Hi, we're going after the municipal fire brigades' framework tenders, and a couple of refinery brigades want the same thing. They need a tracked firefighting robot with a water cannon, for places where they won't send people: fuel depots, tunnels, warehouses about to come down. It drags in its own two hoses (80 mm lay-flat, 76 mm inside), takes 10 bar at the inlets and throws 80 L/s, as a jet or fog, and foam too. The jet has to reach a fire 60 m off. Crews want to aim from level to 80° up and 80° to either side, without it tipping over on flat ground. If things go wrong, they want to drop the hoses by remote, under pressure, and drive out. It also needs cameras and gas sensing at 1.6 m or higher.

There may be petrol vapour about, so Zone 1, gas group IIB, to the IEC 60079 standards. Make it IP65, and it must keep itself cool near the fire. It should do a walking pace of 1.4 m/s on the flat, and get up a 60% ramp and over a 200 mm step with 100 kg of kit aboard. A callout lasts five hours, most of it standing still and throwing water. The stations' chargers are 48 V. For vans and doorways, keep it to 1.0 m wide, 1.4 m high and 2.2 m long with everything lowered and the cannon level and ahead, and under 850 kg.

We'd sell about 100 a year. The tender ceiling is around €90,000, so it can't cost us more than €45,000 to build. Tenders also score repairs: a station mechanic must get the drive electronics out without taking the water gear off.

The designer's answer:

## What a callout does to the machine

- **Recoil.** With no losses, 10 bar gives 44.7 m/s, and 80 kg/s × 44.7 = 3.6 kN. Through this waterway I expect 34.5 m/s, or 2.76 kN.
- **Ramp.** 756 kg plus 100 kg on 60%: 856 × 9.81 × 0.514 = 4.3 kN.
- **Explosion.** I assume 7 bar inside an enclosure, and size for a type test at 1.5 times that, 10.5 bar.

## Choices that shape it

| Question | Taken | Loses, and why |
|---|---|---|
| Zone 1 | One flameproof hull round battery, drives and controller | Separate certified housings for motors, drivers and pack: too dear for €45,000. Pressurised hull: losing its air must cut the power, in the fire |
| Holding the jet | Dead weight, low down | Outriggered legs: the robot can't throw water on the move |
| Cannon bore | 75 mm, 18 m/s | 100 mm: 10 m/s, but a 105 mm seal has 8.7 kN of thrust against 5.0, and needs larger bearings |
| Aiming | Worm gears | Spur gears: each axis needs a flameproof brake |

## A hull that holds an explosion

The hull is welded S355: pan 12 mm, sides 10, transom 18, roof 22. Two open bulkheads, a floor rib and a belly bar tie it. Each lid covers a 446 × 430 hatch. Taken as a square plate hinged at its screws, 470 mm apart, it sees 0.287 × 1.05 × 470² / 18² = 205 MPa; at 12 mm it would be 462, past the yield of 355. Pressure on the sealed area is 208 kN, or 8 kN for each of 26 M10 screws. The O-ring lies inside the screws, with 27.5 mm of flame path beyond it.

The floor's largest panel, 300 × 520 mm between rib and nose, is worse off: with fixed edges, 0.48 × 1.05 × 300² / 12² = 315 MPa. How far rib and nose fold give has to be worked out before the type test; if it's too much, the floor needs a second belly bar outside, as the battery leaves no room for a rib.

The hull is estimated at 272 kg. That weight also holds the jet.

## Staying upright

The worst aim is 5° down. The recoil then acts 0.79 m from the tipping line: 2,190 Nm at the expected jet, 2,860 at the loss-free one. Weight holds 756 × 9.81 × 0.406 = 3,010 Nm about the rear wheels and 3,300 sideways. At 660 kg, the planning figure, the first falls to 2,630, which covers only the expected jet. The tracks must also find a friction of 0.38 at the expected jet, and 0.50 at the loss-free one.

The loss-free jet's 5% is too thin for a robot on springs, so from 1 bar at the riser's pressure sensor the controller must keep the barrel level or higher, by software that isn't in the model yet: 3.6 kN × 0.744 m = 2,680 Nm, which leaves 11%. Before release, a tethered pull at that load must show how much of it the springs use up; any shortfall costs ballast, out of the 94 kg left under the weight limit.

## Tracks and suspension

Each belt runs on six pairs of road wheels. Five sprung trailing arms and a front bogie carry them, so a kerb doesn't load a single pair. The idler's axle stands 300 mm up, so a 200 mm step meets the belt's sloping front run.

A sprocket turn lays 13 × 63 = 819 mm of belt; 120 rpm gives 1.64 m/s. At the motor's peak the sprocket's overhang puts about 12 kN on the outer 6209 bearing and 36 MPa of bending in the 45 mm shaft.

## Water path and aiming

Two inlets with check valves feed a welded stainless riser. From there, cast elbows lead to the nozzle. Pan and tilt share one swivel design. The jet's line lies in one plane with each axis, so recoil loads the bearings and not the motors: 3.6 kN × 148 / 39 mm = 14 kN on each row of the pan swivel with the barrel upright, still to be confirmed with the bearing maker. A 4.1° worm locks itself while friction exceeds 0.07.

| Axis | Needs | Has |
|---|---|---|
| Sprocket, each | 4.3 kN × 0.130 / 2 = 280 Nm on the ramp, plus track losses | 223 Nm rated, 580 peak |
| Pan, on a 31° side slope | 44 Nm plus seal friction | 3 × 52 × 0.45 = 70 Nm |
| Tilt | (12 kg × 0.3 + 2 × 0.82) × 9.81 = 51 Nm plus friction | 7 × 52 × 0.45 = 164 Nm |
| Nozzle sleeve | to be tested | 2,000 N |
| Mast | under 23 kg, 226 N | 800 N |
| Sensor head | 0.2 Nm out of balance | 3 Nm |
| Hose release | 1.5 kN at 10 bar, friction 0.3 | 2.0 kN |

## What it is made from

At 100 a year, plate, bar and sand moulds keep tooling cheap.

| Pieces | Material | Process and what it asks |
|---|---|---|
| Hull | S355 | Laser, brake, weld; sealing faces milled after welding |
| Side plates, arm cheeks | S355 | Laser; pin holes reamed |
| Wheels, hubs | C45 | Turned |
| Output shafts | 42CrMo4 | Turned; keyways milled |
| Manifold | 304 | Sawn pipe and laser-cut plate, TIG welded |
| Elbows, water loop | A356 | Sand cast round a core; flanges faced |
| Swivels, nozzle | 6061-T6 | Turned or milled |
| Worm wheels, worms | Phosphor bronze, 420 stainless | Turned; teeth milled, worm threaded and hardened |
| Foam barrel | 3003 | Spun; plain round forms |
| Shell, column | DC01, 2 mm | Laser, brake |

Bought: gear motors, drivers, 48 V 100 Ah pack, telescopic mast, cameras, gas detector, belts, struts, bearings, valves.

## Cables

The 35 mm² mains stay in the hull. Cables to the units outside pass flameproof glands or sockets in the roof; isolator and charge socket sit in the tail cover. Motor current and signals run apart to cannon and mast; a hanging loop takes up the tilt.

## Building and repairing it

Weld and mill the hull; fit drives, electronics and battery; close the lids; add manifold, mast, rear shell, cannon, front shell, head, inlets and tracks.

Drivers, contactor and branch fuses sit on a drawer behind a 12-screw cover in the tail. With the hoses dropped it draws out 280 mm on its cable slack. The price is paid elsewhere: a gear motor comes out only after drawer, shell, cannon, mast and manifold, and the battery lies under the front shell and 26 screws.

## Check against the brief

| Target | Verdict |
|---|---|
| 80 L/s at 10 bar | To be tested; the waterway is estimated to take over a third of the pressure |
| 60 m reach | To be tested; 34.5 m/s would carry 121 m without air |
| Jet, fog, foam | Partly met: wide fog needs the foam barrel off, four thumb screws, before going in; foam needs its concentrate mixed in ahead of the hoses. A question to the buyer: can crews choose between foam and wide fog before they send it in? |
| Aim | Met for range: −5 to 90°, but only from level up with water on; 90° each side. The swivels' friction at 10 bar is to be measured |
| No tipping on the flat | Met by calculation at 756 kg for the expected jet; the loss-free one leaves 11% with the barrel level or higher, before the springs give, and their share is to be tested |
| Dragging two hoses | Not shown: the motors pull 2 × 223 / 0.130 = 3.4 kN continuously, less track losses; the drag of full hoses has to be worked out for the length that the buyer names |
| Hose drop | To be tested; rests on the friction assumed |
| Sensors at 1.6 m | Met: 1.8 m |
| Zone 1 IIB | To be tested; the robot isn't certified yet |
| IP65 | To be tested |
| Cooling | To be tested; two 30 L/min curtain nozzles |
| 1.4 m/s | Met: 1.64 |
| 60% ramp | To be tested: the motors' peak covers short climbs below full speed, but grip and the hoses' drag are open; about 45% continuously, before hoses and track losses |
| 200 mm step | To be tested |
| 100 kg | Missed: drives and hull roof bear it, but the 2 mm deck above doesn't, and the model has no rack to carry the kit down to the roof. To be worked out before release: where the kit finds room, clear of the cannon's sweep and the stop button; how the rack's feet reach the roof, which has only 22 mm free on the outer side of each lid; and the tipping sums with the kit on it, for the ramp too |
| Five hours | To be tested; the pack allows a mean of 960 W |
| 48 V | Met in nominal voltage by the 48 V pack and its 58 V, 32 A socket; a question to the buyer: does the chargers' end voltage suit lithium iron phosphate, and their plug the socket? |
| Size | Met: 0.90 wide, 1.23 high, 1.94 m long |
| Under 850 kg | Met by estimate: 756, over the 660 planned; the kit's rack and any ballast come on top; to be weighed |
| €45,000 | Not costed; served by the single hull with ordinary drives inside, the shared swivel and the light tooling; parts and labour must be added up before a tender |
| Electronics out | Met by the drawer, once the hoses are dropped |

design.py (build123d, millimetres) builds the pieces and their assembly, and ends with product, the parts list, where each made piece names the folder of its shop programs. Its other words: bodies: what moves as one, the first standing still; joins: how the copies of a body hold; joints: a tree, each at 0 in the pose drawn; stops: copies that meet at the end of a range; loops: pins that close a linkage; couples: gears, screws, belts and cables; followers: pushed along until they touch; springs: their two ends; order: each copy with the way it comes from, and how far; show: about six seconds of the product at work; carries: the load of its use; yearly: how many are made in a year; spec: the ratings, loads, sizes and flows of such a product; drives: what moves each axis; tools: tool points with their payload; harnesses: wires and cables with their ends, holds and runs, cut to length. Part 1 of 6:

FILE: design.py
"""Tracked firefighting robot with an 80 L/s water and foam monitor and a lifting sensor head. The barrel points to +x."""

from math import acos, asin, atan2, copysign, cos, degrees, dist, hypot, pi, radians, sin, sqrt, tan

from build123d import *


UP, DOWN, FORE, AFT, LEFT, RIGHT = (0, 0, 1), (0, 0, -1), (1, 0, 0), (-1, 0, 0), (0, 1, 0), (0, -1, 0)
SIDES = (-1, 1)
CENTRE = [(0, 0)]

# Metric fasteners, by thread size
PITCH = {3: 0.5, 4: 0.7, 5: 0.8, 6: 1, 8: 1.25, 10: 1.5, 12: 1.75, 16: 2}
CLEAR = {3: 3.4, 4: 4.5, 5: 5.5, 6: 6.6, 8: 9, 10: 11, 12: 13}
CAP_HEAD = {3: (5.5, 2.5), 4: (7, 3), 5: (8.5, 4), 6: (10, 5), 8: (13, 6), 10: (16, 8), 12: (18, 10)}  # ISO 4762: head, key
BUTTON_HEAD = {4: (7.6, 2.5), 5: (9.5, 3), 6: (10.5, 4), 8: (14, 5), 10: (17.5, 6)}  # ISO 7380: head, key
BUTTON_COLLAR = {8: (17.8, 1.5), 10: (21.9, 2)}  # ISO 7380-2: across, thick
HEX_HEAD = {5: (8, 3.5), 6: (10, 4), 12: (18, 7.5)}  # ISO 4017: across flats, height
WASHER = {10: (10.5, 20, 2)}  # ISO 7089
SUNK_HEAD = 2.24  # ISO 10642: head over thread
STANDOFF_D, CLINCH_NUT = {3: 4.2, 5: 7.1}, (6.4, 8.7)
DRILL_POINT, BEARING_GRIP, SEAT_GRIP = 118, 0.02, 0.012  # a pressed outer ring sits in an N7 bore, an inner ring on a k5 seat

# Tracks. Widths in the running gear count from the middle of the track.
TRACK_Y, TRACK_W, TRACK_LINKS = 375, 150, 50  # gauge and width
BELT_T, TREAD_H, GUIDE_H, CORE_D = 14, 12, 22, 22
TRACK_PITCH, CORD_AT = 63, BELT_T / 2  # the pitch holds on the cord, in the middle of the carcass
TRACK_WINDOW = (40, 22)
TRACK_SAG = (-478, 228, 191)  # the slack arc under the sprocket
SPROCKET = (-553, 203)
SPROCKET_TIP_R, SPROCKET_TEETH, SPROCKET_T, TOOTH_FLANK = 136, 13, 15, 32
SPROCKET_R = SPROCKET_TEETH * TRACK_PITCH / (2 * pi) - CORD_AT  # the circle of the cores
SPROCKET_WINDOW_D, SPROCKET_WINDOWS, SPROCKET_SCREWS = 28, (8, 172, 35), (8, 88, 40)

# Wheels
ROAD_WHEEL_D, ROLLER_D, IDLER_D = 125, 90, 160
ROAD_Z = TREAD_H + BELT_T + ROAD_WHEEL_D / 2
IDLER, RETURN_ROLLERS = (620, 300), [(-154, 364), (259, 364)]
WHEEL_BACK, WHEEL_HUB, WHEEL_FACE, WHEEL_RIM = 39, 66, 72, 7
IDLER_BACK = (140, 46)  # its back is coned from this diameter out to this width, clear of the plates' screws
WHEEL_BEARING = (20, 47, 20.6)  # 3204-2RS
AXLE_D, AXLE_SHOULDER, AXLE_END, AXLE_THREAD, AXLE_NUT = 27, 42, 71.5, (20, 1), (32, 26, 6)  # KM4 nut: outside, face, height
BEARING_FACE = AXLE_SHOULDER + WHEEL_BEARING[2]
CAP_D, CAP_FACE, CAP_SCREWS = 70, 75, (4, 55, 45)

# Suspension. An arm: its pivot, its axles from there, and its struts (lower pin from the pivot, direction).
PIVOT_Z, FIRST_PIVOT, PIVOT_STEP = 224, -256, 161
ARM_DROP = ROAD_Z - PIVOT_Z
REAR_ARM = ([(-158, ARM_DROP)], [((-95, -76), 114)])
MIDDLE_ARM = ([(-133, ARM_DROP)], [((-77, -59), 110)])
BOGIE = ([(-76, ARM_DROP), (22, -63)], [((-70, -62), 125), ((-25, -46), 122)])
ARMS = [((FIRST_PIVOT + k * PIVOT_STEP, PIVOT_Z), *(MIDDLE_ARM if k else REAR_ARM)) for k in range(5)] + [((551, PIVOT_Z), *BOGIE)]
CHEEK_IN, CHEEK_T, PLATE_IN, PLATE_T = 22, 6, 29, 8
CHEEK_OUT, PLATE_OUT = CHEEK_IN + CHEEK_T, PLATE_IN + PLATE_T
BOGIE_T = 5  # the bogie's cheeks are short and solid, and a spring lies between them
BOGIE_IN = CHEEK_OUT - BOGIE_T
PIVOT_D, BUSH_D, ARM_BOSS_D, STRUT_PIN_D, END_PLAY = 20, 24, 34, 12, 0.2
PIVOT_SPIGOT, PIN_PLAY = 14, 0.08  # every pin stands in reamed holes of its plates
STRUT_L, STRUT_BUMP, STRUT_DROOP, SPRING_SEATS, SPRING_D, SPRING_TURNS = 110, 15, 5, (27, 92), 42, 5  # under the robot's weight, a quarter of the stroke in
# Wire, N/mm and free length. As drawn, with 800 N in the belt, they carry 760 N on the rear wheels, 600 on the middle ones and 540 on the bogie; on the bump stop the wire has 770 MPa at most.
# The belt wraps the bogie: its springs hold 300 Nm at the stop, where the weight and the rated pull of 1710 N make 210
COILS = {"Rear strut": (7, 110, 77), "Strut": (6.5, 79, 76), "Bogie strut": (7, 110, 73)}
PLATE_OUTLINE = [(-420, 232, 12), (-330, 212, 30), (580, 212, 20), (655, 266, 15), (655, 334, 15), (540, 357, 30), (362, 357, 20), (335, 330, 12), (-330, 330, 40), (-420, 300, 15)]
FRAME_BOLTS = [(-306, 254), (-90, 292), (148, 292), (354, 262)]
FRAME_STAYS = [(-370, 284), (380, 342), (484, 342)]
TENSION_X, TENSION_BLOCK, TENSION_SCREWS, TENSION_BOLT_L = 438, (25, 50), [(3, -16), (3, 16)], 90
SPANNER_WINDOW = ((378, 425), (279, 323))  # in the side plates, over the bolt's head and its lock nut
YOKE_X, YOKE_H, YOKE_STEP, YOKE_CLAMPS = (-135, 30), (-22, 28), (-90, -16), [(-123, -7), (-123, 17)]  # from the idler's axle; the step passes over a strut's eye
IDLER_TRAVEL = (-32, 24)  # right back the belt has 52 of slack to go on; forward it takes up 33, a hundredth of its length

# Hull: flameproof, and sized for the type test at 10.5 bar, 1.5 times a 7 bar explosion
HULL_Y, HULL_SIDE_T, PAN_T, PAN_BEND = 270, 10, 12, 26
HULL_IN = HULL_Y - HULL_SIDE_T
HULL_TAIL, HULL_NOSE, BELLY_Z, SUMP_Z, RIM_Z, ROOF_TAIL = -646, 638, 150, 118, 358, -606
ROOF_T, ROOF_PLATE, LID_T, TRANSOM_T, SERVICE_T, COVER_PLATE = 22, 25, 18, 18, 17, 20  # as milled, and the plates they are milled from
PAN_LINE = [(HULL_TAIL + TRANSOM_T, SUMP_Z), (-478, SUMP_Z), (-400, BELLY_Z), (602, BELLY_Z), (HULL_NOSE, 240), (HULL_NOSE, RIM_Z)]
SIDE_TAIL = HULL_TAIL + 4  # the sides end behind the transom's milled face
SLOPE_RISE = ROOF_TAIL - SIDE_TAIL  # of the bar at 45 degrees between transom and roof
TRANSOM_TOP = RIM_Z - SLOPE_RISE
FLOOR_Z, ROOF_Z = BELLY_Z + PAN_T, RIM_Z + ROOF_T
BULKHEAD_X, BULKHEAD_T, BULKHEAD_WINDOW, SILL_Z = (-116, 148), 10, (35, 235), 198  # the window's limits each side of the middle post
RIB_X, RIB_H, BELLY_BAR_X, BELLY_BAR = 297, (75, 45), -340, (25, 30)  # the rib's height at its middle and its ends
HATCH, HATCH_X, LID_SCREWS_A_SIDE = (446, 430), (-349, 381), (7, 6)
SERVICE_HATCH, SERVICE_Z, SERVICE_SCREWS_A_SIDE = (250, 120), 221, (4, 2)  # in the transom, between the reducers
LID_LAP, LID_SCREWS_IN, HATCH_CORNER = 33, 13, 10  # IEC 60079-1 flanged joint, group IIB: from the seal, 27.5 of flame path and 9 to a screw hole
LID_CORD, LID_GROOVE, LID_GROOVE_OUT = 3, (4, 2.3), 3.5  # the groove's width and depth, and its middle from the hatch's edge
BLIND = {6: 9, 8: 10, 10: 12.5}  # depth of thread in the hull's walls: a third of the screw's diameter, and 3 at least, stays under each hole
LID_HANDLES, HANDLE_SCREWS, HANDLE_H, HANDLE_FOOT = [(0, -180), (0, 180)], [(-66, 0), (66, 0)], 42, 8
LID_Z = ROOF_Z + LID_T
OUTRIGGER_D, OUTRIGGER_PILOT, OUTRIGGER_L = 50, 30, TRACK_Y - PLATE_OUT - HULL_Y
PAD_D, PAD_H = 25, 14
TOW_EYES = [(-170, 305), (170, 305)]  # (y, z) on the nose

# Track drives. Heights count outward from the hull's side
SHAFT_D, SHAFT_BEARING, SHAFT_SEAL, SHAFT_KEY, KEY_SEAT = 45, (45, 85, 19), (65, 85, 10), (14, 9, 45), 17
HUB_KEYWAY = KEY_SEAT + SHAFT_KEY[1] + 0.3
SHAFT_ENDS, SHAFT_BEARINGS_AT, SHAFT_SEAL_AT, SHAFT_KEYS_AT = (-100, 114), (-11, 42), 64, (-65, 88)
CARRIER_PILOT, CARRIER_FLANGE, CARRIER_SCREWS = 95, 31, (6, 122, 0)
CARRIER_RING, CARRIER_RECESS = (CARRIER_PILOT, 3), 103  # the O-ring lies at the pilot's root, inside the screws
DRIVE_SEAT_D, DRIVE_SEAT_FACE, SPACER_D = 148, 18, 54
PILOT_GAP, SPACER_GAP, SHAFT_GAP = 0.1, 0.1, 0.25  # flame gaps on the diameter: round the carrier's pilot, inside the spacer, and round it
HUB_FROM, HUB_FACE, HUB_END, END_WASHER_T = 61, TRACK_Y - HULL_Y - SPROCKET_T / 2, 115, 6
REDUCER_HALF, REDUCER_W, MOTOR_RISE, REDUCER_SCREWS, REDUCER_SPOT_FACE = 70, 130, 25, (4, 122, 45), 4
MOTOR_SQUARE, MOTOR_L, MOTOR_FLANGE, MOTOR_PILOT, MOTOR_SHAFT, MOTOR_SCREWS = 128, 285, 14, 110, 22, (4, 145, 45)  # 130 servo frame
MOTOR_X, MOTOR_Y, MOTOR_Z = SPROCKET[0] + REDUCER_HALF, HULL_IN - REDUCER_W / 2, SPROCKET[1] + MOTOR_RISE
MOTOR_BOX, MOTOR_LEADS, MOTOR_LEAD_H = 25, (130, 175, 215), 78  # power, brake, encoder

# Shell
SKIN, SKIN_BEND, SEAM_X, SEAM_GAP = 2, 2, 46, 1.5
DECK_Z, DECK_Y, DECK_CHAMFER, SKIRT = 580, 282, 24, 49
DECK_TAIL, PANEL_TAIL, PANEL_NOSE, PANEL_Z, TAIL_PANEL_Z = -616, -612, 649, 337, 365
SHELL_GAP, SHELL_PAD = 3, (20, 12, 2.7)  # room each side of the hull, and the coned pad at each screw: foot, top, height
SHELL_Y = HULL_Y + SHELL_GAP
SKIRT_WAVE = [(DECK_TAIL, -83), (-440, -105, 200), (-241, -SKIRT, 150)]  # (x, height from the deck)
CREASE_X, BONNET_FALL, BONNET_L = 285, 8, 367.4
PANEL_TOP = DECK_Z - DECK_CHAMFER + DECK_Y - SHELL_Y - SKIN - SKIN * sqrt(2)  # meets the deck's chamfer from inside
REAR_SHELL_SCREWS, FRONT_SHELL_SCREWS = ([(x, RIM_Z + ROOF_T / 2) for x in xs] for xs in ((-300, -75, 10), (130, 360, 520)))  # in the roof's edge
SEAM_SCREWS, SEAM_STRAP = [(SEAM_X - 8, z) for z in (394, 451, 523)], (40, 385, 536, 6)  # strap: width, from, to, thickness
DECK_SCREWS, DECK_TAB_W = [(SEAM_X - 8, side * 236) for side in SIDES], 30
REAR_VENTS, REAR_VENT_Z = {13: (-34, -14), 31: (16,)}, (482, 498)  # the slots' lengths with their x, and the rows
DECK_FIXINGS = [(x, side * y) for x, y in ((-137, 44), (-137, 236), (-438, 98)) for side in SIDES]  # for accessories, each closed by its screw
FRONT_VENTS = [(72 + 19 * column + 5 * (row % 2), 472 + 13 * row) for row, count in enumerate((3, 4, 4, 3)) for column in range(count)]
HOOD_LIP, HOOD_FRONT, HOOD_W = (12, 44), (554, 432), 450  # the lip along the bonnet; top and bottom of the front
HOOD_SCREWS = [(24, y) for y in (-190, 0, 190)]
COWL_X, COWL_W, COWL_H, COWL_SLOPE, COWL_POSTS = (SEAM_X + SEAM_GAP / 2, 197), 290, 40, 28, [(x, y) for x in (90, 175) for y in (-125, 125)]
WING_X, WING_L, WING_POSTS = 17, 56, [(x, 130) for x in (-17, 17)]
NOSE_LAMPS, NOSE_CAMERA, NOSE_SENSOR = [(-170, 478), (170, 478)], (0, 478), (-70, 478)  # (y, z)
LAMP_D, CAMERA_D, SENSOR_D, BUTTON_D = 64, 40, 30, 22
STOP_BUTTON, START_SWITCH = (-515, -200), (-515, 200)
AERIAL_X, AERIAL_Y, AERIAL_Z, AERIAL_L, AERIAL_SCREWS = -674, -240, 430, 165, [(0, -22), (0, -44)]
VIDEO_AERIAL, VIDEO_AERIAL_L = (-570, 240), 65
BRACKET_T = 3

# Column, lift and head
MAST_X, COLUMN, COLUMN_TOP, COLUMN_FOOT_T, COLUMN_SCREWS = -323, (146, 150), 1124, 8, (126, 126)
STEADY_SCREWS = (971, 1028)
COLUMN_FRAMES_Z, COLUMN_FRONT_Y = (DECK_Z, 793, 945, COLUMN_TOP - COLUMN_FOOT_T), (-50, 50)
COLUMN_FRONT_SCREWS = [(y, z + COLUMN_FOOT_T / 2 - DECK_Z) for y in COLUMN_FRONT_Y for z in COLUMN_FRAMES_Z]
LIFT_STAGES, LIFT_H, LIFT_STAGE_STROKE, LIFT_BOLTS, LIFT_FOOT = (100, 90, 80), 584, 335, (118, 76), 8
NECK, NECK_WALL, NECK_CORNER, NECK_L, NECK_SCREWS, NECK_FOOT_SCREWS, NECK_WAY, NECK_ACCESS = 80, 5, 8, 70, (52, 54), (36, 36), 24, 9.5
NECK_Z = LID_Z + LIFT_H
HEAD_Z, HEAD_FLOOR_T, HEAD_WALL, HEAD_DRAFT = 1132, 4, 5, 1.5
HEAD_GASKET_T, HEAD_GASKET_W, HEAD_GAP = 3, 6, 2
HEAD_ROWS = [(0, 122, 85, 10), (72, 146, 103, 27), (84, 145.5, 102.5, 27), (97, 124, 86, 16)]  # height, half length, half width, corner cut
HEAD_CHEEK = [(-117, 72), (-115, 16), (0, 40), (115, 16), (117, 72)]
HEAD_LOUVRES, LOUVRE, LOUVRE_Z, LOUVRE_ANGLE, VENT_MEMBRANE = (38, 62, 86), (32, 5), 53, 35, (84, 26, 0.5)
HEAD_SCREWS = [(x, side * y) for x, y in ((-95, 76), (0, 79), (95, 76)) for side in SIDES]  # the middle pair goes in beside the column
CHEEK_SCREW_Z, CROWN_SCREW_X = 65, 107
HEAD_WINDOWS, WINDOW_D, WINDOW_SEAT, WINDOW_BORE = [(-22, 40), (22, 40)], 32, 2, 27
TURNTABLE_H, TURNTABLE_D, TURNTABLE_SCREWS = HEAD_Z - HEAD_FLOOR_T - NECK_Z - NECK, 64, (4, 52, 45)

# Pipework but for the inlets
PAN_X, FEED_Y, FEED_Z, FEED_PIPE, BRANCH_ANGLE, BRANCH_END = 46, 130, 455, (76.1, 3), 45, 53
RISER_PIPE, RISER_FOOT, RISER_BOLTS = (139.7, 4), (130, 300, 20), [(x, y) for x in (-48, -24, 24, 48) for y in (-132, 132)]
DRAIN_Y, DRAIN_SPOUT = -56, 110  # the gallery from the riser's floor to the drain valve, whose spout ends at the roof's edge
FLANGE_D, FLANGE_T, FLANGE_BOLTS, FLANGE_Z, FLANGE_PILOT = 224, 20, (6, 204, -18), DECK_Z + 2, 3
INLET_X, INLET_DROOP, INLET_PLATE_T, SOCKET_D, SOCKET_L, SOCKET_SCREWS = -672, 30, 10, 88, 110, (4, 100, 45)
FEED_L, BRANCH_L = PAN_X - FEED_Y - INLET_X, FEED_Y / sin(radians(BRANCH_ANGLE)) - BRANCH_END
SADDLE_X, SADDLE_T, SADDLE_FOOT, SADDLE_FOOT_Y, SADDLE_SCREWS = -556, 8, (70, 18, 12), 261, [(-24, 0), (24, 0)]
SOCKET_BORE, CHECK_VALVE_D, CHECK_VALVE_L, CLAPPER_AT, CLAPPER_SWING = 76, 80, 56, 46, 80
SOCKET_RECESS = 87.5  # the O-ring's room round the check valve
SOCKET_PLUG_AT = 70  # two screws close the holes through which the tail's cone is greased
TAIL_NOSE, TAIL_END, TAIL_BORE, TAIL_TIP, TAIL_BARB, TAIL_NECK, TAIL_HEEL, TAIL_PLAY = 64, 258, 60, 66, 75.8, 69, 85, 0.3
LATCH_AT, LATCH_T, LATCH_EDGE, LATCH_PIVOT, LATCH_JOURNAL, LATCH_SWING = 78, 8, 16, (64, 30), 16, 8  # from the socket's axis, x outward
LATCH_POST_D, LATCH_SCREW, LATCH_EAR_W = 25, (10, 100), 44  # the post stands beside the socket's flange, on an ear of the inlet plate
LATCH_TOE, LATCH_EYE, LATCH_EYE_D, LATCH_SPRING, LATCH_COILS = -16, (-90, 82), 8, (1.4, 12, 64), (20, 36)  # spring: wire, outside, free length; its turns and their fitted length
RELEASE_STROKE, RELEASE_SCREWS = 25, (66, 40, 0, 30)
LATCH_SLOT = (LATCH_AT - 0.2, LATCH_AT + LATCH_T + 0.2)
SPRAY_X, STANDPIPE_D, STANDPIPE_TOP = -145, 20, DECK_Z - 2
GAUGE_Y, GAUGE_Z, GAUGE_BOSS_L, GAUGE_L = 84, 515, 20, 42
JOINT_RING, JOINT_RECESS, RING_ROOM, PILOT_H = (80, 3), 86, 2.4, 2  # the face joints of the waterway

# Monitor
PEDESTAL_D, PEDESTAL_H, PEDESTAL_FOOT, PAN_Z = 178, 120, (230, 35), 690
PEDESTAL_SCREW = (-75, PEDESTAL_D / 2, 54)  # the monitor's earthing screw: angle, radius, height
TILT, LOOP_Z, ELEVATION, PAN_RANGE, TILT_RANGE = (194, 744), 878, 45, (-90, 90), (-5, 90)
WATERWAY_BORE, ELBOW_D, LOOP_D, ELBOW_R, LOOP_R, CAST_FLANGE_T = 75, 90, 96, 58, 62, 12
OUTLET_REACH, NOZZLE_AT = 80, 72  # from the outlet elbow's corner to its two faces
LOOP_REACH, CAST_DRAFT, CAST_BLEND = 75.5, 1.1, 2
SMALL_FLANGE_D, SMALL_FLANGE_SCREWS = 121, (8, 106, 22.5)
WELD_SPIGOT, WELD_COLLAR, WELD_SOCKET = 104, 118, 3  # the waterway is two castings, piloted and joined by a 7 mm fillet
LOOP_RIB, LOOP_PLUG, LOOP_RIB_ARC = (10, 2), (32, 3), 65  # across and proud: the rib along the loop's back, and the boss so many degrees round each bend
PAN_STOP_R, TILT_STOP, TILT_LUG_GAP = 80, (67.5, -2.5), 9  # the tilt stop's radius and angle, and the degrees from it to a lug that touches it
STOP_PIN, STOP_PIN_PROUD, STOP_PIN_HOLE = (8, 24), 9, (7.98, 16)  # each lug is a dowel, pressed into a reamed hole

# The swivel that pan and tilt share, along its axis
SWIVEL_D, SWIVEL_FROM, SWIVEL_L, SWIVEL_SCREWS = 138, 13, 84, (8, 123, 33.75)
SWIVEL_BEARING, SWIVEL_BEARINGS_AT, CIRCLIP, SWIVEL_SEAL_AT = (85, 110, 13), (17, 56), (81.5, 97, 3), 79.2  # DIN 471
SWIVEL_SEAL, SWIVEL_STEP, SWIVEL_WIPER, WEEP_D, WEEP_AT, GREASE_X, STUD = (80, 3), 75, (90, 102, 4), 3, 72.5, 78, (6, 35, 15)  # stud: thread, length, screwed in
CIRCLIP_AT = SWIVEL_BEARINGS_AT[1] + SWIVEL_BEARING[2]
SEAL_PILOT_H = PILOT_H + 0.25  # the seal ring settles on the bearings, which have play and run under their width
SWIVEL_KEY, SWIVEL_KEY_SEAT, SWIVEL_PAD, PAD_SCREWS = (6, 6, 22), 39.5, 71, [(-12, 0), (12, 0)]
MODULE, WHEEL_TEETH, WHEEL_WIDTH, LEAD, LEAD_ANGLE, BACKLASH = 2, 52, 18, 6.3, 4.1, 0.25
WHEEL_PITCH_D, WHEEL_BOSS, WHEEL_BORE, WHEEL_KEYWAY = MODULE * WHEEL_TEETH / cos(radians(LEAD_ANGLE)), 96, SWIVEL_BEARING[0] + 0.1, SWIVEL_KEY_SEAT + SWIVEL_KEY[1] + 0.2
WHEEL_ENDS, SWIVEL_LIP = (SWIVEL_BEARINGS_AT[0] + SWIVEL_BEARING[2], SWIVEL_BEARINGS_AT[1]), SWIVEL_WIPER[1]
WORM_PITCH_D, WORM_L, WORM_X, WORM_Z, WORM_BOX, WORM_FACE, WORM_SCREWS = 28, 36, 66.2, 43, 48, 58, (36, 36)
WORM_BEARING, WORM_BEARING_AT, WORM_SHANK, WORM_KEY, WORM_KEY_AT = (15, 35, 11), 45, (12, 102), (4, 4, 16), (3.5, 91)  # 7202 B
WORM_CAP_SPIGOT, WHEEL_THROAT_R, WHEEL_ROOT_R, LEAD_IN = (WORM_BEARING[1] - 0.1, 28), WORM_PITCH_D / 2 + 1.25 * MODULE, 1, 0.8
PAN_WORM_ANGLE, TILT_WORM_ANGLE, PAN_MOTOR_LEAN, PAN_NECK, PAN_MOTOR_L, TILT_MOTOR_L, KNOB_AT = -15, 85, 7, 20, 156, 122, 188

# Nozzle and foam barrel, from the tilt axis along the jet
NOZZLE_D, NOZZLE_BORE, NOZZLE_END, STEM_D, SPIDER = 90, 72, 332, 20, (79, 16, 4)  # spider: across, deep, spoke
SEAT_D, SEAT_L, JET_BORE = 87, 12, 97
BAFFLE_D, BAFFLE_AT, BAFFLE_RIM, BAFFLE_END = 70, 328.5, 343, 352  # the ring of 3540 mm2 round the rim contracts to a jet of 2320: 80 L/s at 0.62 MPa, of the 0.64 that inlets, bends and spider leave
SPIDER_AT = NOZZLE_AT - PILOT_H - RING_ROOM  # shut in between the elbow and the nozzle
NOZZLE_YOKE, NOZZLE_SEAL_AT, SLEEVE_ENDS, SLEEVE_D, SLEEVE_STROKE = (100, 145), 300, (213, 359), 120, 20
SHROUD_FROM, SHROUD_END, SHROUD_R, SHROUD_SCREWS, SLEEVE_FLANGE = 268, 356, 88, (4, 142, 80), (164, 10)
CONE_T, CONE_BEND, CONE_LINE, CONE_SCREWS, SLEEVE_NOSE = 3, 6, [(84.7, 358), (89, 372), (98, 512), (98, 552)], (4, 142, 35), 108
CONE_FROM = SHROUD_FROM + CONE_T + SLEEVE_FLANGE[1]
AIR_WINDOWS, AIR_WINDOW_R, AIR_WINDOW = 6, 5, (412, 502, 46)  # from, to, width
TUBE_T, TUBE_BEND = 2, 4
TUBE_LINE, TUBE_SCREWS, TUBE_SCREW_AT = [(100.2, 522), (100.2, 556), (82, 821)], (70, 190, 310), 540
ACTUATOR_CASE, ACTUATOR_ROD, ACTUATOR_MOTOR, ACTUATOR_SCREWS = ((-78, 8), (62, 118), (145, 240)), (-16, 72), (-58, 97), [(-58, 77), (-10, 77)]
ARM_IN, ARM_T, ARM_FOOT_SCREWS, ARM_TOP_SCREWS = 22, 5, [(65, 114), (65, 134)], [(141, 274), (141, 298)]
AIM_CAMERA = ((151, 216), (-35, 35), (233, 352))

# Electrics. A unit: x, y, length, width, height, turn.
BATTERY_X, BATTERY, BATTERY_BOLTS, BATTERY_LEDGE, BATTERY_POLES = 450, (290, 420, 200), (200, 390), (50, 132), (80, 20)  # poles: y of plus and minus
BATTERY_POLE_X, BATTERY_GRIP_Y = 30 - BATTERY[0] / 2, 135
TRAY_X, TRAY, TRAY_T = 223, (136, 424), 5  # behind the battery, open to its hatch
TRAY_BOLTS = [(x, y) for x in (TRAY_X - 52, TRAY_X + 52) for y in (-202, 156)]
DRAWER_END, DRAWER_W, DRAWER_LIP, DRAWER_BEND = -238, 236, 44, 8  # the driver plate, which draws out with the service cover
DRAWER_SCREWS = [(y, FLOOR_Z + 32 - SERVICE_Z) for y in (-100, -35, 35, 100)]
PAD_TOP = FLOOR_Z + PAD_H
TRAY_Z, DRAWER_Z, UNIT_EAR = PAD_TOP + TRAY_T, FLOOR_Z + TRAY_T, 4
TRAY_UNITS = {"Converter": (TRAY_X, 53, 110, 70, 42, 0), "Radio": (TRAY_X, 132, 70, 76, 32, 0), "Main fuse": (TRAY_X, 193, 90, 34, 36, 0)}
DRAWER_UNITS = {"Branch fuse": (-560, 0, 70, 26, 62, 180), "Contactor": (-392, 0, 56, 48, 62, 90), "Minus bar": (-338, 0, 110, 22, 28, 90)}
DRIVER_UNITS = {side: (-520, side * 74, 160, 86, 52, 0) for side in SIDES}
HEAD_UNITS = {"Thermal camera": (88, 0, 84, 52, 62, 90), "Gas detector": (-86, 0, 96, 52, 56, 90), "Sounder": (0, 52, 44, 26, 50, 0), "Barrier": (0, -49, 84, 34, 24, 0)}
UNITS = TRAY_UNITS | DRAWER_UNITS | HEAD_UNITS
BOARD_Y, BOARD, BOARD_HOLES, BOARD_POST = -88, (200, 124, 1.6), [(x, y) for x in (-94, 0, 94) for y in (-56, 56)], 16
FITTING_THREAD, REAR_FITTINGS = (32, 1.5), [(-48, 27), (48, 27)]  # isolator and charge socket, on the service cover
GLAND_THREAD, GLAND_L, DECK_GLANDS = (16, 1.5), 15, {"monitor": (-25, 205), "monitor signal": (-58, 214)}
ROOF_GLANDS = {"stop": (-72, -238), "release": (-72, -195), "sensor": (-12, -200), "camera": (22, -200), "left lamp": (70, -190), "right lamp": (75, -228),
               "mast": (-66, -18), "mast signal": (-66, 18), "monitor": (90, 200), "monitor signal": (58, 238), "start": (-25, 238), "left aerial": (-72, 238), "right aerial": (-72, 195), "pressure": (10, 185)}
CABLE_D, TRUNK_D = 5, 7.5
LOOMS, LOOM_CLAMP, SILL_CLAMP_Y = {"Power": (20, 1), "Control": (10, -1)}, (-250, 45), 170  # across and side; where the drawer and the rear bulkhead hold each
JUNCTION_BOX, GLAND_MIDDLE, TIE_MOUNT_H, ROOF_SOCKET_H = (90, 72, 38), 8.5, 5, 14
TIES = {"stop": ("Rear panel-1", -290, -480, 180), "release": ("Drive lid-1", -380, -150, 170), "start": ("Rear panel-2", -250, 500, 180), "left aerial": ("Rear panel-2", -320, 462, 180),
        "right aerial": ("Drive lid-1", -300, 140, 200), "aerial crossing": ("Drive lid-1", -450, 10, 250), "sensor": ("Battery lid-1", 380, -70, 10), "camera": ("Battery lid-1", 380, -10, 15),
        "left lamp": ("Battery lid-1", 380, 100, 35), "right lamp": ("Battery lid-1", 380, -135, 0),
        "isolator": ("Servo driver-2", -480, 55, 180), "charging": ("Servo driver-1", -490, -42, 180),
        "right exit": ("Drive lid-1", -590, -129, 185), "release exit": ("Drive lid-1", -590, -103, 180),
        "pan motor": ("Swivel housing-1", 25, 46, 190), "nozzle": ("Swivel housing-1", 25, 24, 190)}  # seat, x, y, direction

# The controller's connectors: where they stand, and their pins
BOARD_PLUGS = {"J1": (77, 53), "J2": (17, 53), "J3": (-30.5, 53), "J4": (-44, -53), "J5": (62, -53), "J6": (80, -53), "J7": (42, -53), "J8": (18, -53), "J9": (-20, -53),
               "J10": (-48, 53), "J11": (-80, 53), "J12": (-64, 53), "J13": (-80, -18), "J14": (90, -12), "J15": (-80, -38), "J16": (-66, -53)}
BOARD_PINS = {
    "J1": ["GND", "+24V_IN"],
    "J2": ["PAN_A", "PAN_B", "TILT_A", "TILT_B", "JET_A", "JET_B", "GND", "GND"],  # the last two take the screen
    "J3": ["LIFT_A", "LIFT_B", "HEAD_A", "HEAD_B"],
    "J4": ["RELEASE_A", "RELEASE_B"],
    "J5": ["+24V_LAMPS", "LAMPS"],
    "J6": ["+24V_LAMPS", "LAMPS"],
    "J7": ["+12V_NOSE", "GND", "VIDEO_NOSE", "VIDEO_RETURN"],
    "J8": ["+12V_NOSE", "GND", "BUS_P", "BUS_N"],
    "J9": ["+24V_STOP", "+24V_RUN"],
    "J10": ["+24V_RUN", "COIL"],
    "J11": ["+24V_RUN", "GND", "CAN_H", "CAN_L"],
    "J12": ["+24V_RUN", "GND", "CAN_H", "CAN_L"],
    "J13": ["+12V", "GND", "RADIO_TX", "RADIO_RX", "VIDEO_AIM", "VIDEO_HEAD", "VIDEO_NOSE", "VIDEO_RETURN"],
    "J14": ["+12V_GAUGE", "PRESSURE"],
    "J15": ["+12V_AIM", "GND", "PAN_HALL", "TILT_HALL", "VIDEO_AIM", "VIDEO_RETURN"],
    "J16": ["+12V_HEAD", "GND", "BUS_P", "BUS_N", "VIDEO_HEAD", "VIDEO_RETURN"],
}


def place(x=0, y=0, z=0, way=UP, along=None):
    """A place whose z axis points that way."""
    return Location(Plane((x, y, z), x_dir=along or (LEFT if way[0] else FORE), z_dir=way))


def outward(side):
    return (0, side, 0)


def polar(radius, angle, about=(0, 0)):
    return (about[0] + radius * cos(radians(angle)), about[1] + radius * sin(radians(angle)))


def ring(count, diameter, start=0):
    return [polar(diameter / 2, start + 360 * k / count) for k in range(count)]


def corners(length, width, x=0, y=0):
    return [(x + i * length / 2, y + j * width / 2) for i in SIDES for j in SIDES]


def on(places, spots=CENTRE, z=0, flip=False):
    """The places of a hole pattern on each of several pieces."""
    return [p * Location((x, y, z), (180 * flip, 0, 0)) for p in places for x, y in spots]


def copies(piece, places):
    return [p * piece for p in places]


def level(z):
    return Plane.XY.offset(z)


def outline(points, plane=Plane.XY):
    """Sketch of a polygon; a third number rounds that corner."""
    with BuildSketch(plane) as sketch:
        Polygon(*[p[:2] for p in points], align=None)
        for x, y, radius in (p for p in points if len(p) > 2):
            fillet(sketch.vertices().sort_by_distance((x, y, 0))[0], radius)
    return sketch.sketch


def half_section(outside, inside=(), edge=0.5):
    """Sketch of a turned piece from its steps (diameter, from, to, and a cone's end diameter); square outer corners get a lead-in."""
    run = lambda steps: [p for s in steps for p in ((s[0] / 2, s[1]), (s[-1 if len(s) > 3 else 0] / 2, s[2]))]
    loop = run(outside) + run(inside or [(0, outside[0][1], outside[-1][2])])[::-1]
    loop = [Vector(p) for k, p in enumerate(loop) if p != loop[k - 1]]
    points = []
    for before, corner, after in zip(loop[-1:] + loop, loop, loop[1:] + loop[:1]):
        a, b = corner - before, after - corner
        square = a.normalized().cross(b.normalized()).Z > 0.9999 and corner.X > 0 and min(a.length, b.length) > 2.5 * edge > 0
        points += [corner - a.normalized() * edge, corner + b.normalized() * edge] if square else [corner]
    return outline([(p.X, p.Y) for p in points], Plane.XZ)


def bent_section(path, thickness, radius, plane=Plane.XY):
    """Sketch of folded sheet that lies to the left of a path."""
    path = [Vector(p) for p in path]
    normals = [Vector(UP).cross(b - a).normalized() for a, b in zip(path, path[1:])]
    near, far = [], []
    for point, a, b in zip(path, normals[:1] + normals, normals + normals[-1:]):
        other, turn = point + (a + b) * (thickness / (1 + a.dot(b))), a.cross(b).Z
        radii = [()] * 2 if abs(turn) < 1e-6 else [(radius + thickness,), (radius,)][::1 if turn > 0 else -1]
        near.append((point.X, point.Y, *radii[0]))
        far.append((other.X, other.Y, *radii[1]))
    return outline(near + far[::-1], plane)


def wrap_angles(circles):
    """Where a band that runs anticlockwise round circles (x, y, radius) meets and leaves each."""
    leaves = [degrees(atan2(b[1] - a[1], b[0] - a[0]) - acos((a[2] - b[2]) / dist(a[:2], b[:2]))) for a, b in zip(circles, circles[1:] + circles[:1])]
    return [(meets, meets + (leave - meets) % 360) for meets, leave in zip(leaves[-1:] + leaves, leaves)]


def band(circles, grow=0, plane=Plane.XY):
    """Sketch of what such a band encloses."""
    arcs = [[polar(c[2] + grow, angle, c) for angle in (a, (a + b) / 2, b)] for c, (a, b) in zip(circles, wrap_angles(circles))]
    with BuildSketch(plane) as sketch:
        with BuildLine():
            for arc, following in zip(arcs, arcs[1:] + arcs[:1]):
                ThreePointArc(*arc)
                Line(arc[2], following[0])
        make_face()
    return sketch.sketch


def boss(diameter, start, end, spots=CENTRE, face=Plane.XY, mode=Mode.ADD):
    """Feature: round bosses, between two heights over a face."""
    with Locations(face), Locations(*[(x, y, (start + end) / 2) for x, y in spots]):
        Cylinder(diameter / 2, abs(end - start), mode=mode)


def block(xs, ys, zs, radius=0, face=Plane.XY, mode=Mode.ADD):
    """Feature: a block between limits, with rounded upright edges."""
    with BuildSketch(Plane(face.location if isinstance(face, Plane) else face).offset(min(zs))) as sketch, Locations((sum(xs) / 2, sum(ys) / 2)):
        sizes = abs(xs[1] - xs[0]), abs(ys[1] - ys[0])
        RectangleRounded(*sizes, radius) if radius else Rectangle(*sizes)
    extrude(sketch.sketch, max(zs) - min(zs), mode=mode)


def hexagon(flats, start, end, mode=Mode.ADD):
    with BuildSketch(level(start)) as sketch:
        RegularPolygon(flats / 2, 6, major_radius=False)
    extrude(sketch.sketch, end - start, mode=mode)


def span(size, middle=0):
    return (middle - size / 2, middle + size / 2)


def drill(diameter, depth, spots, face):
    """Feature: holes into a face."""
    boss(diameter, -depth, 0, spots, face, Mode.SUBTRACT)


def tap(size, depth, spots, face, run_out=3):
    """Feature: blind tapped holes into a face, drilled some pitches deeper."""
    core, bottom = round(size - PITCH[size], 1) / 2, depth + run_out * PITCH[size]
    drill(size, depth, spots, face)
    drill(2 * core, bottom, spots, face)
    with Locations(face), Locations(*[(x, y, -bottom) for x, y in spots]):
        Cone(0, core, core / tan(radians(DRILL_POINT / 2)), align=(Align.CENTER, Align.CENTER, Align.MAX), mode=Mode.SUBTRACT)


def wall_tap(size, spots, face):
    """Feature: tapped holes that stop short of a flameproof wall's far side."""
    tap(size, BLIND[size], spots, face, 2)


def countersink(size, depth, spots, face):
    """Feature: holes for countersunk screws."""
    rim = SUNK_HEAD * size / 2
    drill(CLEAR[size], depth, spots, face)
    with Locations(face), Locations(*spots):
        Cone(1, rim, rim - 1, align=(Align.CENTER, Align.CENTER, Align.MAX), mode=Mode.SUBTRACT)


def lead_in(diameter, face):
    """Feature: the chamfer at a bore's mouth."""
    with Locations(face):
        Cone(diameter / 2 - LEAD_IN, diameter / 2 + LEAD_IN, 2 * LEAD_IN, align=(Align.CENTER, Align.CENTER, Align.MAX), mode=Mode.SUBTRACT)


def slots(length, width, spots, depth, angle=0, face=Plane.XY):
    """Feature: round-ended slots, cut upward from a face."""
    with BuildSketch(face) as sketch, Locations(*spots):
        SlotOverall(length, width, rotation=angle)
    extrude(sketch.sketch, depth, mode=Mode.SUBTRACT)


def flange(start, end, angle, leg, thickness, radius):
    """Feature: a flange folded down from the edge of a sheet whose top is z = 0 and that lies to the right of that edge.
    The leg is its length, or the corners (along, out) of its free outline from the end back to the start."""
    length = dist(start, end)
    root = Plane((*start, 0), x_dir=Vector(end) - Vector(start), z_dir=UP)
    hinge = Pos(0, 0, -radius - thickness)
    edge = outline([(0, -thickness), (length, -thickness), (length, 0), (0, 0)], Plane(root.location * Rot(90, 0, 0)))
    revolve(edge, Axis((root.location * hinge).position, -root.x_dir), angle)
    folded = Plane(root.location * hinge * Rot(-angle, 0, 0) * hinge.inverse())
    extrude(outline([(0, 0), (length, 0), *(leg if isinstance(leg, list) else [(length, leg), (0, leg)])], folded), -thickness)


# ---- Standard parts


def make_cap_screw(size, length):
    head, key = CAP_HEAD[size]
    with BuildPart() as screw:
        revolve(half_section([(size, -length, 0), (head, 0, size)], edge=size / 12))
        hexagon(key, size / 2, size, Mode.SUBTRACT)
    return screw.part


def make_button_screw(size, length):
    head, key = BUTTON_HEAD[size]
    rim, shoulder, crown = (size * part for part in (0.08, 0.25, 0.55))
    with BuildPart() as screw:
        revolve(half_section([(size, -length, 0), (head, 0, rim), (head, rim, shoulder, 0.88 * head), (0.88 * head, shoulder, crown, 0.45 * head)], edge=0))
        hexagon(key, shoulder, crown, Mode.SUBTRACT)
    return screw.part


def make_collar_screw(size, length):
    (head, key), (collar, rim), crown = BUTTON_HEAD[size], BUTTON_COLLAR[size], 0.55 * size
    with BuildPart() as screw:
        revolve(half_section([(size, -length, 0), (collar, 0, rim), (head, rim, 0.4 * size, 0.8 * head), (0.8 * head, 0.4 * size, crown, 0.45 * head)], edge=0))
        hexagon(key, size / 4, crown, Mode.SUBTRACT)
    return screw.part


def make_thumb_screw():
    """DIN 653 M5 x 20."""
    with BuildPart() as screw:
        revolve(half_section([(5, -20, 0), (20, 0, 4)]))
    return screw.part


def make_stud(size, length):
    with BuildPart() as threaded:
        boss(size, -length, 0)
    return threaded.part


def make_dowel(size, length):
    with BuildPart() as dowel:
        revolve(half_section([(size, -length, 0)]))
    return dowel.part


def make_grease_nipple():
    """DIN 71412 A M6."""
    with BuildPart() as nipple:
        revolve(half_section([(6, -5.5, 3), (4.8, 3, 6), (4.8, 6, 8, 6.5), (6.5, 8, 10, 4)], edge=0))
        hexagon(7, 0, 3)
    return nipple.part


def make_sunk_screw(size, length):
    cone = size * (SUNK_HEAD - 1) / 2
    with BuildPart() as screw:
        revolve(half_section([(size, -length, -cone), (size, -cone, 0, SUNK_HEAD * size)], edge=0))
        hexagon(BUTTON_HEAD[size][1], -0.4 * size, 0, Mode.SUBTRACT)
    return screw.part


def make_set_screw(size, length):
    with BuildPart() as screw:
        revolve(half_section([(size, -length, 0)]))
        hexagon(size / 2, -size / 2, 0, Mode.SUBTRACT)
    return screw.part


def make_hex_bolt(size, length):
    flats, height = HEX_HEAD[size]
    with BuildPart() as bolt:
        boss(size, -length, 0)
        hexagon(flats, 0, height)
    return bolt.part


def make_nut(size, height):
    with BuildPart() as nut:
        hexagon(HEX_HEAD[size][0], 0, height)
        Hole(size / 2)
    return nut.part


def make_axle_nut():
    outside, face, height = AXLE_NUT
    with BuildPart() as nut:
        revolve(half_section([(face, 0, 1.7, outside), (outside, 1.7, height)], [(AXLE_THREAD[0], 0, height)], edge=0))
        with PolarLocations(outside / 2, 4):
            Box(4, 4, 2 * height, mode=Mode.SUBTRACT)
    return nut.part


def make_clinch_nut():
    with BuildPart() as nut:
        revolve(half_section([(CLINCH_NUT[0], -0.9, 0), (CLINCH_NUT[1], 0, 2)], [(5, -0.9, 2)], edge=0))
    return nut.part


def make_plain_ring(bore, outside, width):
    with BuildPart() as plain:
        revolve(half_section([(outside, 0, width)], [(bore, 0, width)], edge=0))
    return plain.part


def make_inner_ring(bore, outside, width):
    return make_plain_ring(bore, bore + 0.3 * (outside - bore), width)


def make_outer_ring(bore, outside, width):
    """With its balls and seals."""
    seal, race = (bore + part * (outside - bore) for part in (0.3, 0.72))
    with BuildPart() as outer:
        revolve(half_section([(outside, 0, width)], [(race, 0, 0.5), (seal + 0.1, 0.5, width - 0.5), (race, width - 0.5, width)], edge=0))
    return outer.part


def make_o_ring(bore, cord):
    with BuildPart() as seal:
        Torus((bore + cord) / 2, cord / 2)
    return seal.part


def make_key(width, height, length):
    """DIN 6885 A, lying along z on the plane x = 0."""
    with BuildPart() as key:
        with BuildSketch(Plane.YZ):
            SlotOverall(length, width, rotation=90)
        extrude(amount=height)
    return key.part


# ---- Running gear


def shifted(base, offset):
    return (base[0] + offset[0], base[1] + offset[1])


ARM_AXLES = [(k, shifted(pivot, axle)) for k, (pivot, axles, _) in enumerate(ARMS) for axle in axles]
STRUTS = [(k, shifted(pivot, pin), angle) for k, (pivot, _, struts) in enumerate(ARMS) for pin, angle in struts]
PIVOTS, STRUT_FEET = [arm[0] for arm in ARMS], [foot for _, foot, _ in STRUTS]
STRUT_HEADS = [polar(STRUT_L, angle, foot) for _, foot, angle in STRUTS]
STRUT_KINDS = [{0: "Rear strut", len(ARMS) - 1: "Bogie strut"}.get(k, "Strut") for _ in SIDES for k, *_ in STRUTS]
*ROAD_WHEELS, LEAD_ROLLER = [axle for _, axle in ARM_AXLES]
ROLLERS = [LEAD_ROLLER, *RETURN_ROLLERS]
TRACK_PATH = [(*SPROCKET, SPROCKET_R), TRACK_SAG, (*ROAD_WHEELS[0], ROAD_WHEEL_D / 2), (*ROAD_WHEELS[-1], ROAD_WHEEL_D / 2), (*LEAD_ROLLER, ROLLER_D / 2),
              (*IDLER, IDLER_D / 2), *[(*roller, ROLLER_D / 2) for roller in RETURN_ROLLERS[::-1]]]


def track_links(phase):
    """A place for each link on the track's inner face, y outward, evenly spaced along the cord; the first lies straight behind the sprocket."""
    path = band(TRACK_PATH, CORD_AT).face().outer_wire()
    first = path.param_at_point(polar(SPROCKET_R + CORD_AT, 180, SPROCKET))
    turn = 180 if path.tangent_at(first).Y < 0 else 0
    steps = [(first + (k + phase) / TRACK_LINKS) % 1 for k in range(TRACK_LINKS)]
    return [Location(path.position_at(u), turn + degrees(atan2(path.tangent_at(u).Y, path.tangent_at(u).X))) * Pos(0, -CORD_AT) for u in steps]


def make_track():
    edge, gap = TRACK_W / 2, TRACK_WINDOW[1] / 2
    lug = lambda root, tip, low, high, z: outline([(-root / 2, low), (root / 2, low), (tip / 2, high), (-tip / 2, high)], level(z))
    with BuildPart() as link:
        Cylinder(CORE_D / 2, 2 * gap + 2)
        for side in SIDES:
            loft([lug(34, 18, 7, BELT_T + TREAD_H, side * gap), lug(52, 28, 7, BELT_T + TREAD_H, side * (edge - 14)), lug(44, 16, 7, BELT_T + TREAD_H - 3, side * edge)], ruled=True)
            loft([lug(28, 12, 8, -GUIDE_H, side * gap), lug(26, 10, 8, 2 - GUIDE_H, side * (WHEEL_BACK - 3))])
    with BuildPart() as track:
        extrude(band(TRACK_PATH, BELT_T), edge, both=True)
        extrude(band(TRACK_PATH), edge, both=True, mode=Mode.SUBTRACT)
        with Locations(*track_links(0.5)):
            Box(TRACK_WINDOW[0], 3 * BELT_T, TRACK_WINDOW[1] - 1, mode=Mode.SUBTRACT)
        with Locations(*track_links(0)):
            add(link.part)
        split(bisect_by=Plane.ZX)
    return track.part


def make_sprocket():
    seat, reach = CORE_D / 2 + 0.3, 20
    apex = seat / sin(radians(TOOTH_FLANK))
    mouth = (apex + reach) * tan(radians(TOOTH_FLANK))
    gullet = outline([(-apex, 0, seat), (reach, -mouth), (reach, mouth)])
    with BuildPart() as sprocket:
        with BuildSketch() as teeth:
            Circle(SPROCKET_TIP_R)
            with PolarLocations(SPROCKET_R, SPROCKET_TEETH):
                add(gullet, mode=Mode.SUBTRACT)
            fillet([v for v in teeth.vertices() if hypot(v.X, v.Y) > SPROCKET_TIP_R - 0.1], 12)
        extrude(amount=SPROCKET_T)
        drill(SHAFT_SEAL[0] + 0.3, SPROCKET_T, CENTRE, level(SPROCKET_T))
        drill(SPROCKET_WINDOW_D, SPROCKET_T, ring(*SPROCKET_WINDOWS), level(SPROCKET_T))
        drill(CLEAR[8], SPROCKET_T, ring(*SPROCKET_SCREWS), level(SPROCKET_T))
    return sprocket.part

def wheel_disc(diameter, back=None):
    with BuildPart() as wheel:
        revolve(half_section([(back[0], WHEEL_BACK, back[1], diameter), (diameter, back[1], WHEEL_FACE)] if back else [(diameter, WHEEL_BACK, WHEEL_FACE)],
                             [(41, WHEEL_BACK, AXLE_SHOULDER), (WHEEL_BEARING[1] - BEARING_GRIP, AXLE_SHOULDER, WHEEL_HUB), (diameter - 2 * WHEEL_RIM, WHEEL_HUB, WHEEL_FACE)], edge=1))
        tap(4, 10, ring(*CAP_SCREWS), level(WHEEL_HUB))
    return wheel.part


def make_road_wheel():
    return wheel_disc(ROAD_WHEEL_D)


def make_roller():
    return wheel_disc(ROLLER_D)


def make_idler():
    return wheel_disc(IDLER_D, IDLER_BACK)


def make_wheel_cap():
    """Its spigot retains the bearing's outer ring."""
    with BuildPart() as cap:
        revolve(half_section([(WHEEL_BEARING[1] - 0.2, BEARING_FACE, WHEEL_HUB), (CAP_D, WHEEL_HUB, CAP_FACE)], [(40, BEARING_FACE, CAP_FACE - 2), (0, CAP_FACE - 2, CAP_FACE)]))
        drill(CLEAR[4], CAP_FACE - WHEEL_HUB, ring(*CAP_SCREWS), level(CAP_FACE))
    return cap.part


def axle_section(middle):
    end = [(WHEEL_BEARING[0], AXLE_SHOULDER, AXLE_END)]
    return half_section([(d, -b, -a) for d, a, b in end[::-1]] + middle + end)


def make_wheel_axle():
    """Welded into an arm, or pressed 0.04 tight into the idler's yoke and held by a set screw."""
    with BuildPart() as axle:
        revolve(axle_section([(AXLE_D + 0.04, -AXLE_SHOULDER, AXLE_SHOULDER)]))
    return axle.part


def make_roller_axle():
    """Its collar is welded to the inner side plate, and spaces the outer one."""
    with BuildPart() as axle:
        revolve(axle_section([(AXLE_D, -AXLE_SHOULDER, -PLATE_IN), (AXLE_D + 7, -PLATE_IN, PLATE_IN), (AXLE_D, PLATE_IN, AXLE_SHOULDER)]))
    return axle.part


def arm_cheek(axles, struts, thickness=CHEEK_T, lobe=16):
    pins = [pin for pin, _ in struts]
    with BuildPart() as cheek:
        extrude(band([(0, 0, 24), (*pins[0], lobe), *[(*axle, 20) for axle in axles]]), thickness)
        drill(ARM_BOSS_D + 0.2, thickness, CENTRE, level(thickness))
        drill(AXLE_D + 0.2, thickness, axles, level(thickness))
        drill(STRUT_PIN_D, thickness, pins, level(thickness))
        if len(axles) == 1:
            slant = degrees(atan2(axles[0][1], axles[0][0]))
            slots(34, 11, [polar(reach, slant) for reach in (54, hypot(*axles[0]) - 46)], thickness, slant)
    return cheek.part


def make_arm_cheek():
    return arm_cheek(*MIDDLE_ARM)


def make_rear_cheek():
    return arm_cheek(*REAR_ARM, lobe=22)


def make_bogie_cheek():
    return arm_cheek(*BOGIE, BOGIE_T)


def make_arm_boss():
    with BuildPart() as tube:
        revolve(half_section([(ARM_BOSS_D, -CHEEK_OUT, CHEEK_OUT)], [(BUSH_D, -CHEEK_OUT, CHEEK_OUT)]))
    return tube.part


def make_arm_bush():
    """Pressed 0.04 tight; its ends take the side thrust."""
    ends = span(2 * (PLATE_IN - END_PLAY))
    with BuildPart() as bush:
        revolve(half_section([(BUSH_D + 0.04, *ends)], [(PIVOT_D, *ends)], edge=0.3))
    return bush.part


def tapped_pin(steps, size, depth):
    half = steps[-1][2]
    with BuildPart() as pin:
        revolve(half_section([(diameter - PIN_PLAY, *ends) for diameter, *ends in steps]))
        for face in (level(half), place(z=-half, way=DOWN)):
            tap(size, depth, CENTRE, face)
    return pin.part


def make_pivot_pin():
    """Its shoulders space the side plates; its spigots end just short of their outer faces."""
    end = PLATE_OUT - 0.5
    return tapped_pin([(PIVOT_SPIGOT, -end, -PLATE_IN), (PIVOT_D, -PLATE_IN, PLATE_IN), (PIVOT_SPIGOT, PLATE_IN, end)], 10, 22)


def make_upper_pin():
    return tapped_pin([(STRUT_PIN_D, -PLATE_OUT, PLATE_OUT)], 8, 22)


def make_lower_pin():
    return tapped_pin([(STRUT_PIN_D, -CHEEK_OUT, CHEEK_OUT)], 8, 14)


def make_frame_spacer():
    with BuildPart() as spacer:
        revolve(half_section([(28, -PLATE_IN, PLATE_IN)], [(CLEAR[12], -PLATE_IN, PLATE_IN)]))
    return spacer.part


def make_side_plate():
    """The idler's axle slides in the fork at its nose."""
    top, (back, forward) = level(PLATE_T), IDLER_TRAVEL
    travel = forward - back
    with BuildPart() as plate:
        extrude(outline(PLATE_OUTLINE), PLATE_T)
        boss(44, 0, PLATE_T, PIVOTS)
        for x, z in RETURN_ROLLERS:
            extrude(outline([(x - 70, z - 40), (x + 70, z - 40), (x, z + 31, 21)]), PLATE_T)
        drill(AXLE_D + 0.2, PLATE_T, RETURN_ROLLERS, top)
        drill(CLEAR[12], PLATE_T, FRAME_BOLTS, top)
        drill(PIVOT_SPIGOT, PLATE_T, PIVOTS + FRAME_STAYS, top)
        drill(STRUT_PIN_D, PLATE_T, STRUT_HEADS, top)
        block(*SPANNER_WINDOW, (0, PLATE_T), 6, mode=Mode.SUBTRACT)
        drill(CLEAR[8], PLATE_T, [shifted((TENSION_X, IDLER[1]), screw) for screw in TENSION_SCREWS], top)
        slots(2 * travel + AXLE_D + 0.4, AXLE_D + 0.4, [shifted(IDLER, (back + travel, 0))], PLATE_T)
        slots(travel + CLEAR[10], CLEAR[10], [shifted(IDLER, (x + back + travel / 2, z)) for x, z in YOKE_CLAMPS], PLATE_T)
    return plate.part


def make_tension_block():
    """An open spanner turns its bolt and lock nut from the side, through the plate's window."""
    thick, high = TENSION_BLOCK
    with BuildPart() as nut:
        Box(thick, high, 2 * PLATE_IN)
        drill(12, thick, CENTRE, place(-thick / 2, way=AFT))
        for face in (level(PLATE_IN), place(z=-PLATE_IN, way=DOWN)):
            tap(8, 15, TENSION_SCREWS, face)
    return nut.part


def make_idler_yoke():
    with BuildPart() as yoke:
        block(YOKE_X, YOKE_H, span(2 * PLATE_IN))
        block((YOKE_X[0], YOKE_STEP[0]), (YOKE_H[0], YOKE_STEP[1]), span(2 * PLATE_IN), mode=Mode.SUBTRACT)
        Hole(AXLE_D / 2)
        drill(8, YOKE_X[1], CENTRE, place(YOKE_X[1], way=FORE))
        for face in on(HOME, YOKE_CLAMPS, PLATE_IN) + on(HOME, YOKE_CLAMPS, -PLATE_IN, flip=True):
            tap(10, 18, CENTRE, face)
    return yoke.part


def strut_eye(z, half):
    boss(20, -12, 12, [(0, z)], Plane.XZ)
    boss(16, END_PLAY - half, half - END_PLAY, [(0, z)], Plane.XZ)
    boss(STRUT_PIN_D, -half, half, [(0, z)], Plane.XZ, Mode.SUBTRACT)


def make_strut_body():
    mouth, seat = SPRING_SEATS[0] + STRUT_BUMP, SPRING_SEATS[1]
    with BuildPart() as body:
        revolve(half_section([(22, mouth, seat), (SPRING_D, seat, seat + 5), (14, seat + 5, STRUT_L - 7)], [(10.1, mouth, mouth + 10), (17, mouth + 10, seat), (0, seat, STRUT_L - 7)], edge=0))
        strut_eye(STRUT_L, PLATE_IN)
    return body.part


def make_strut_rod(half=CHEEK_IN):
    seat = SPRING_SEATS[0]
    piston = seat + STRUT_BUMP + 10 + STRUT_DROOP
    with BuildPart() as rod:
        revolve(half_section([(14, 7, seat - 6), (SPRING_D, seat - 6, seat), (10, seat, piston), (16.9, piston, piston + 10)], edge=0))
        hexagon(20, seat - 12, seat - 6)
        strut_eye(0, half)
    return rod.part


def make_strut_spring(kind):
    wire, length = COILS[kind][0], SPRING_SEATS[1] - SPRING_SEATS[0]
    with BuildPart() as spring:
        with BuildLine():
            coil = Helix((length - wire) / SPRING_TURNS, length - wire, (SPRING_D - wire) / 2, (0, 0, wire / 2))
        with BuildSketch(Plane(coil @ 0, z_dir=coil % 0)):
            Circle(wire / 2)
        sweep(is_frenet=True)
    return spring.part


# ---- Hull


def hatch_screws(hatch, counts):
    length, width = (size + 2 * (LID_LAP - LID_SCREWS_IN) for size in hatch)
    along, across = ([k / count - 0.5 for k in range(count)] for count in counts)
    return [(side * u * length, -side * width / 2) for side in SIDES for u in along] + [(side * length / 2, side * u * width) for side in SIDES for u in across]


LID_SCREWS, SERVICE_SCREWS = hatch_screws(HATCH, LID_SCREWS_A_SIDE), hatch_screws(SERVICE_HATCH, SERVICE_SCREWS_A_SIDE)


def make_hull_pan():
    with BuildPart() as pan:
        extrude(bent_section(PAN_LINE, PAN_T, PAN_BEND, Plane.XZ), HULL_IN, both=True)
        drill(12, PAN_T, TOW_EYES, place(HULL_NOSE, way=FORE))
    return pan.part


def make_hull_side():
    top, tail = level(HULL_SIDE_T), [(ROOF_TAIL, RIM_Z), (SIDE_TAIL, TRANSOM_TOP), (SIDE_TAIL, SUMP_Z)]
    with BuildPart() as side:
        extrude(outline([*tail, *[(*corner, PAN_BEND + PAN_T) for corner in PAN_LINE[1:-1]], PAN_LINE[-1]]), HULL_SIDE_T)
        drill(DRIVE_SEAT_D + 0.3, HULL_SIDE_T, [SPROCKET], top)
        drill(OUTRIGGER_PILOT + 0.3, HULL_SIDE_T, FRAME_BOLTS, top)
    return side.part


def make_transom():
    """The hull's tail; z = 0 is its milled face, with the middle of the service hatch."""
    with BuildPart() as transom:
        block(span(2 * HULL_IN), (SUMP_Z - SERVICE_Z, TRANSOM_TOP - SERVICE_Z), (-TRANSOM_T, 0))
        block(*map(span, SERVICE_HATCH), (-TRANSOM_T, 0), HATCH_CORNER, mode=Mode.SUBTRACT)
        wall_tap(8, SERVICE_SCREWS, Plane.XY)
    return transom.part


def make_tail_slope():
    """Its bevelled edges lie flat on the transom and under the roof."""
    width = SLOPE_RISE * sqrt(2)
    with BuildPart() as strip:
        extrude(outline([(0, 0), (-width, 0), (PAN_T - width, -PAN_T), (PAN_T, -PAN_T)], Plane.XZ), HULL_IN, both=True)
    return strip.part


def make_belly_bar():
    """Stiffens the floor under the motors, where there is no room for a rib inside."""
    with BuildPart() as bar:
        block(span(BELLY_BAR[0], BELLY_BAR_X), span(2 * HULL_Y), (BELLY_Z - BELLY_BAR[1], BELLY_Z))
    return bar.part


def make_bulkhead():
    """Ties floor, sides and roof together. Its windows leave most of the hull's section open, so that pressure can't pile up beyond it."""
    with BuildPart() as wall:
        block(span(2 * HULL_IN), (FLOOR_Z, RIM_Z), span(BULKHEAD_T))
        for side in SIDES:
            block([side * y for y in BULKHEAD_WINDOW], (SILL_Z, DECK_Z), span(BULKHEAD_T), 25, mode=Mode.SUBTRACT)
        for diameter, side in LOOMS.values():
            tap(5, 10, CENTRE, place(side * (SILL_CLAMP_Y - clip_eye(diameter)[0]), SILL_Z, way=LEFT))
    return wall.part


def make_floor_rib():
    middle, end = (FLOOR_Z + height for height in RIB_H)
    half = [(HULL_IN, FLOOR_Z), (HULL_IN, end), (HULL_IN / 2, middle, 50)]
    with BuildPart() as rib:
        extrude(outline(half + [(-y, *rest) for y, *rest in half[::-1]]), BULKHEAD_T / 2, both=True)
    return rib.part


def make_hull_roof():
    top = level(ROOF_T)
    with BuildPart() as roof:
        block((ROOF_TAIL, HULL_NOSE), span(2 * HULL_Y), (0, ROOF_T))
        for x in HATCH_X:
            block(span(HATCH[0], x), span(HATCH[1]), (0, ROOF_T), HATCH_CORNER, mode=Mode.SUBTRACT)
            wall_tap(10, LID_SCREWS, place(x, 0, ROOF_T))
        wall_tap(10, RISER_BOLTS, place(PAN_X, 0, ROOF_T))
        for side in SIDES:
            wall_tap(8, SADDLE_SCREWS, place(SADDLE_X, side * SADDLE_FOOT_Y, ROOF_T))
        for face in SHELL_PADS_AT:
            tap(6, 14, CENTRE, Pos(0, 0, -RIM_Z) * face)
        drill(GLAND_THREAD[0], ROOF_T, list(ROOF_GLANDS.values()), top)
    return roof.part
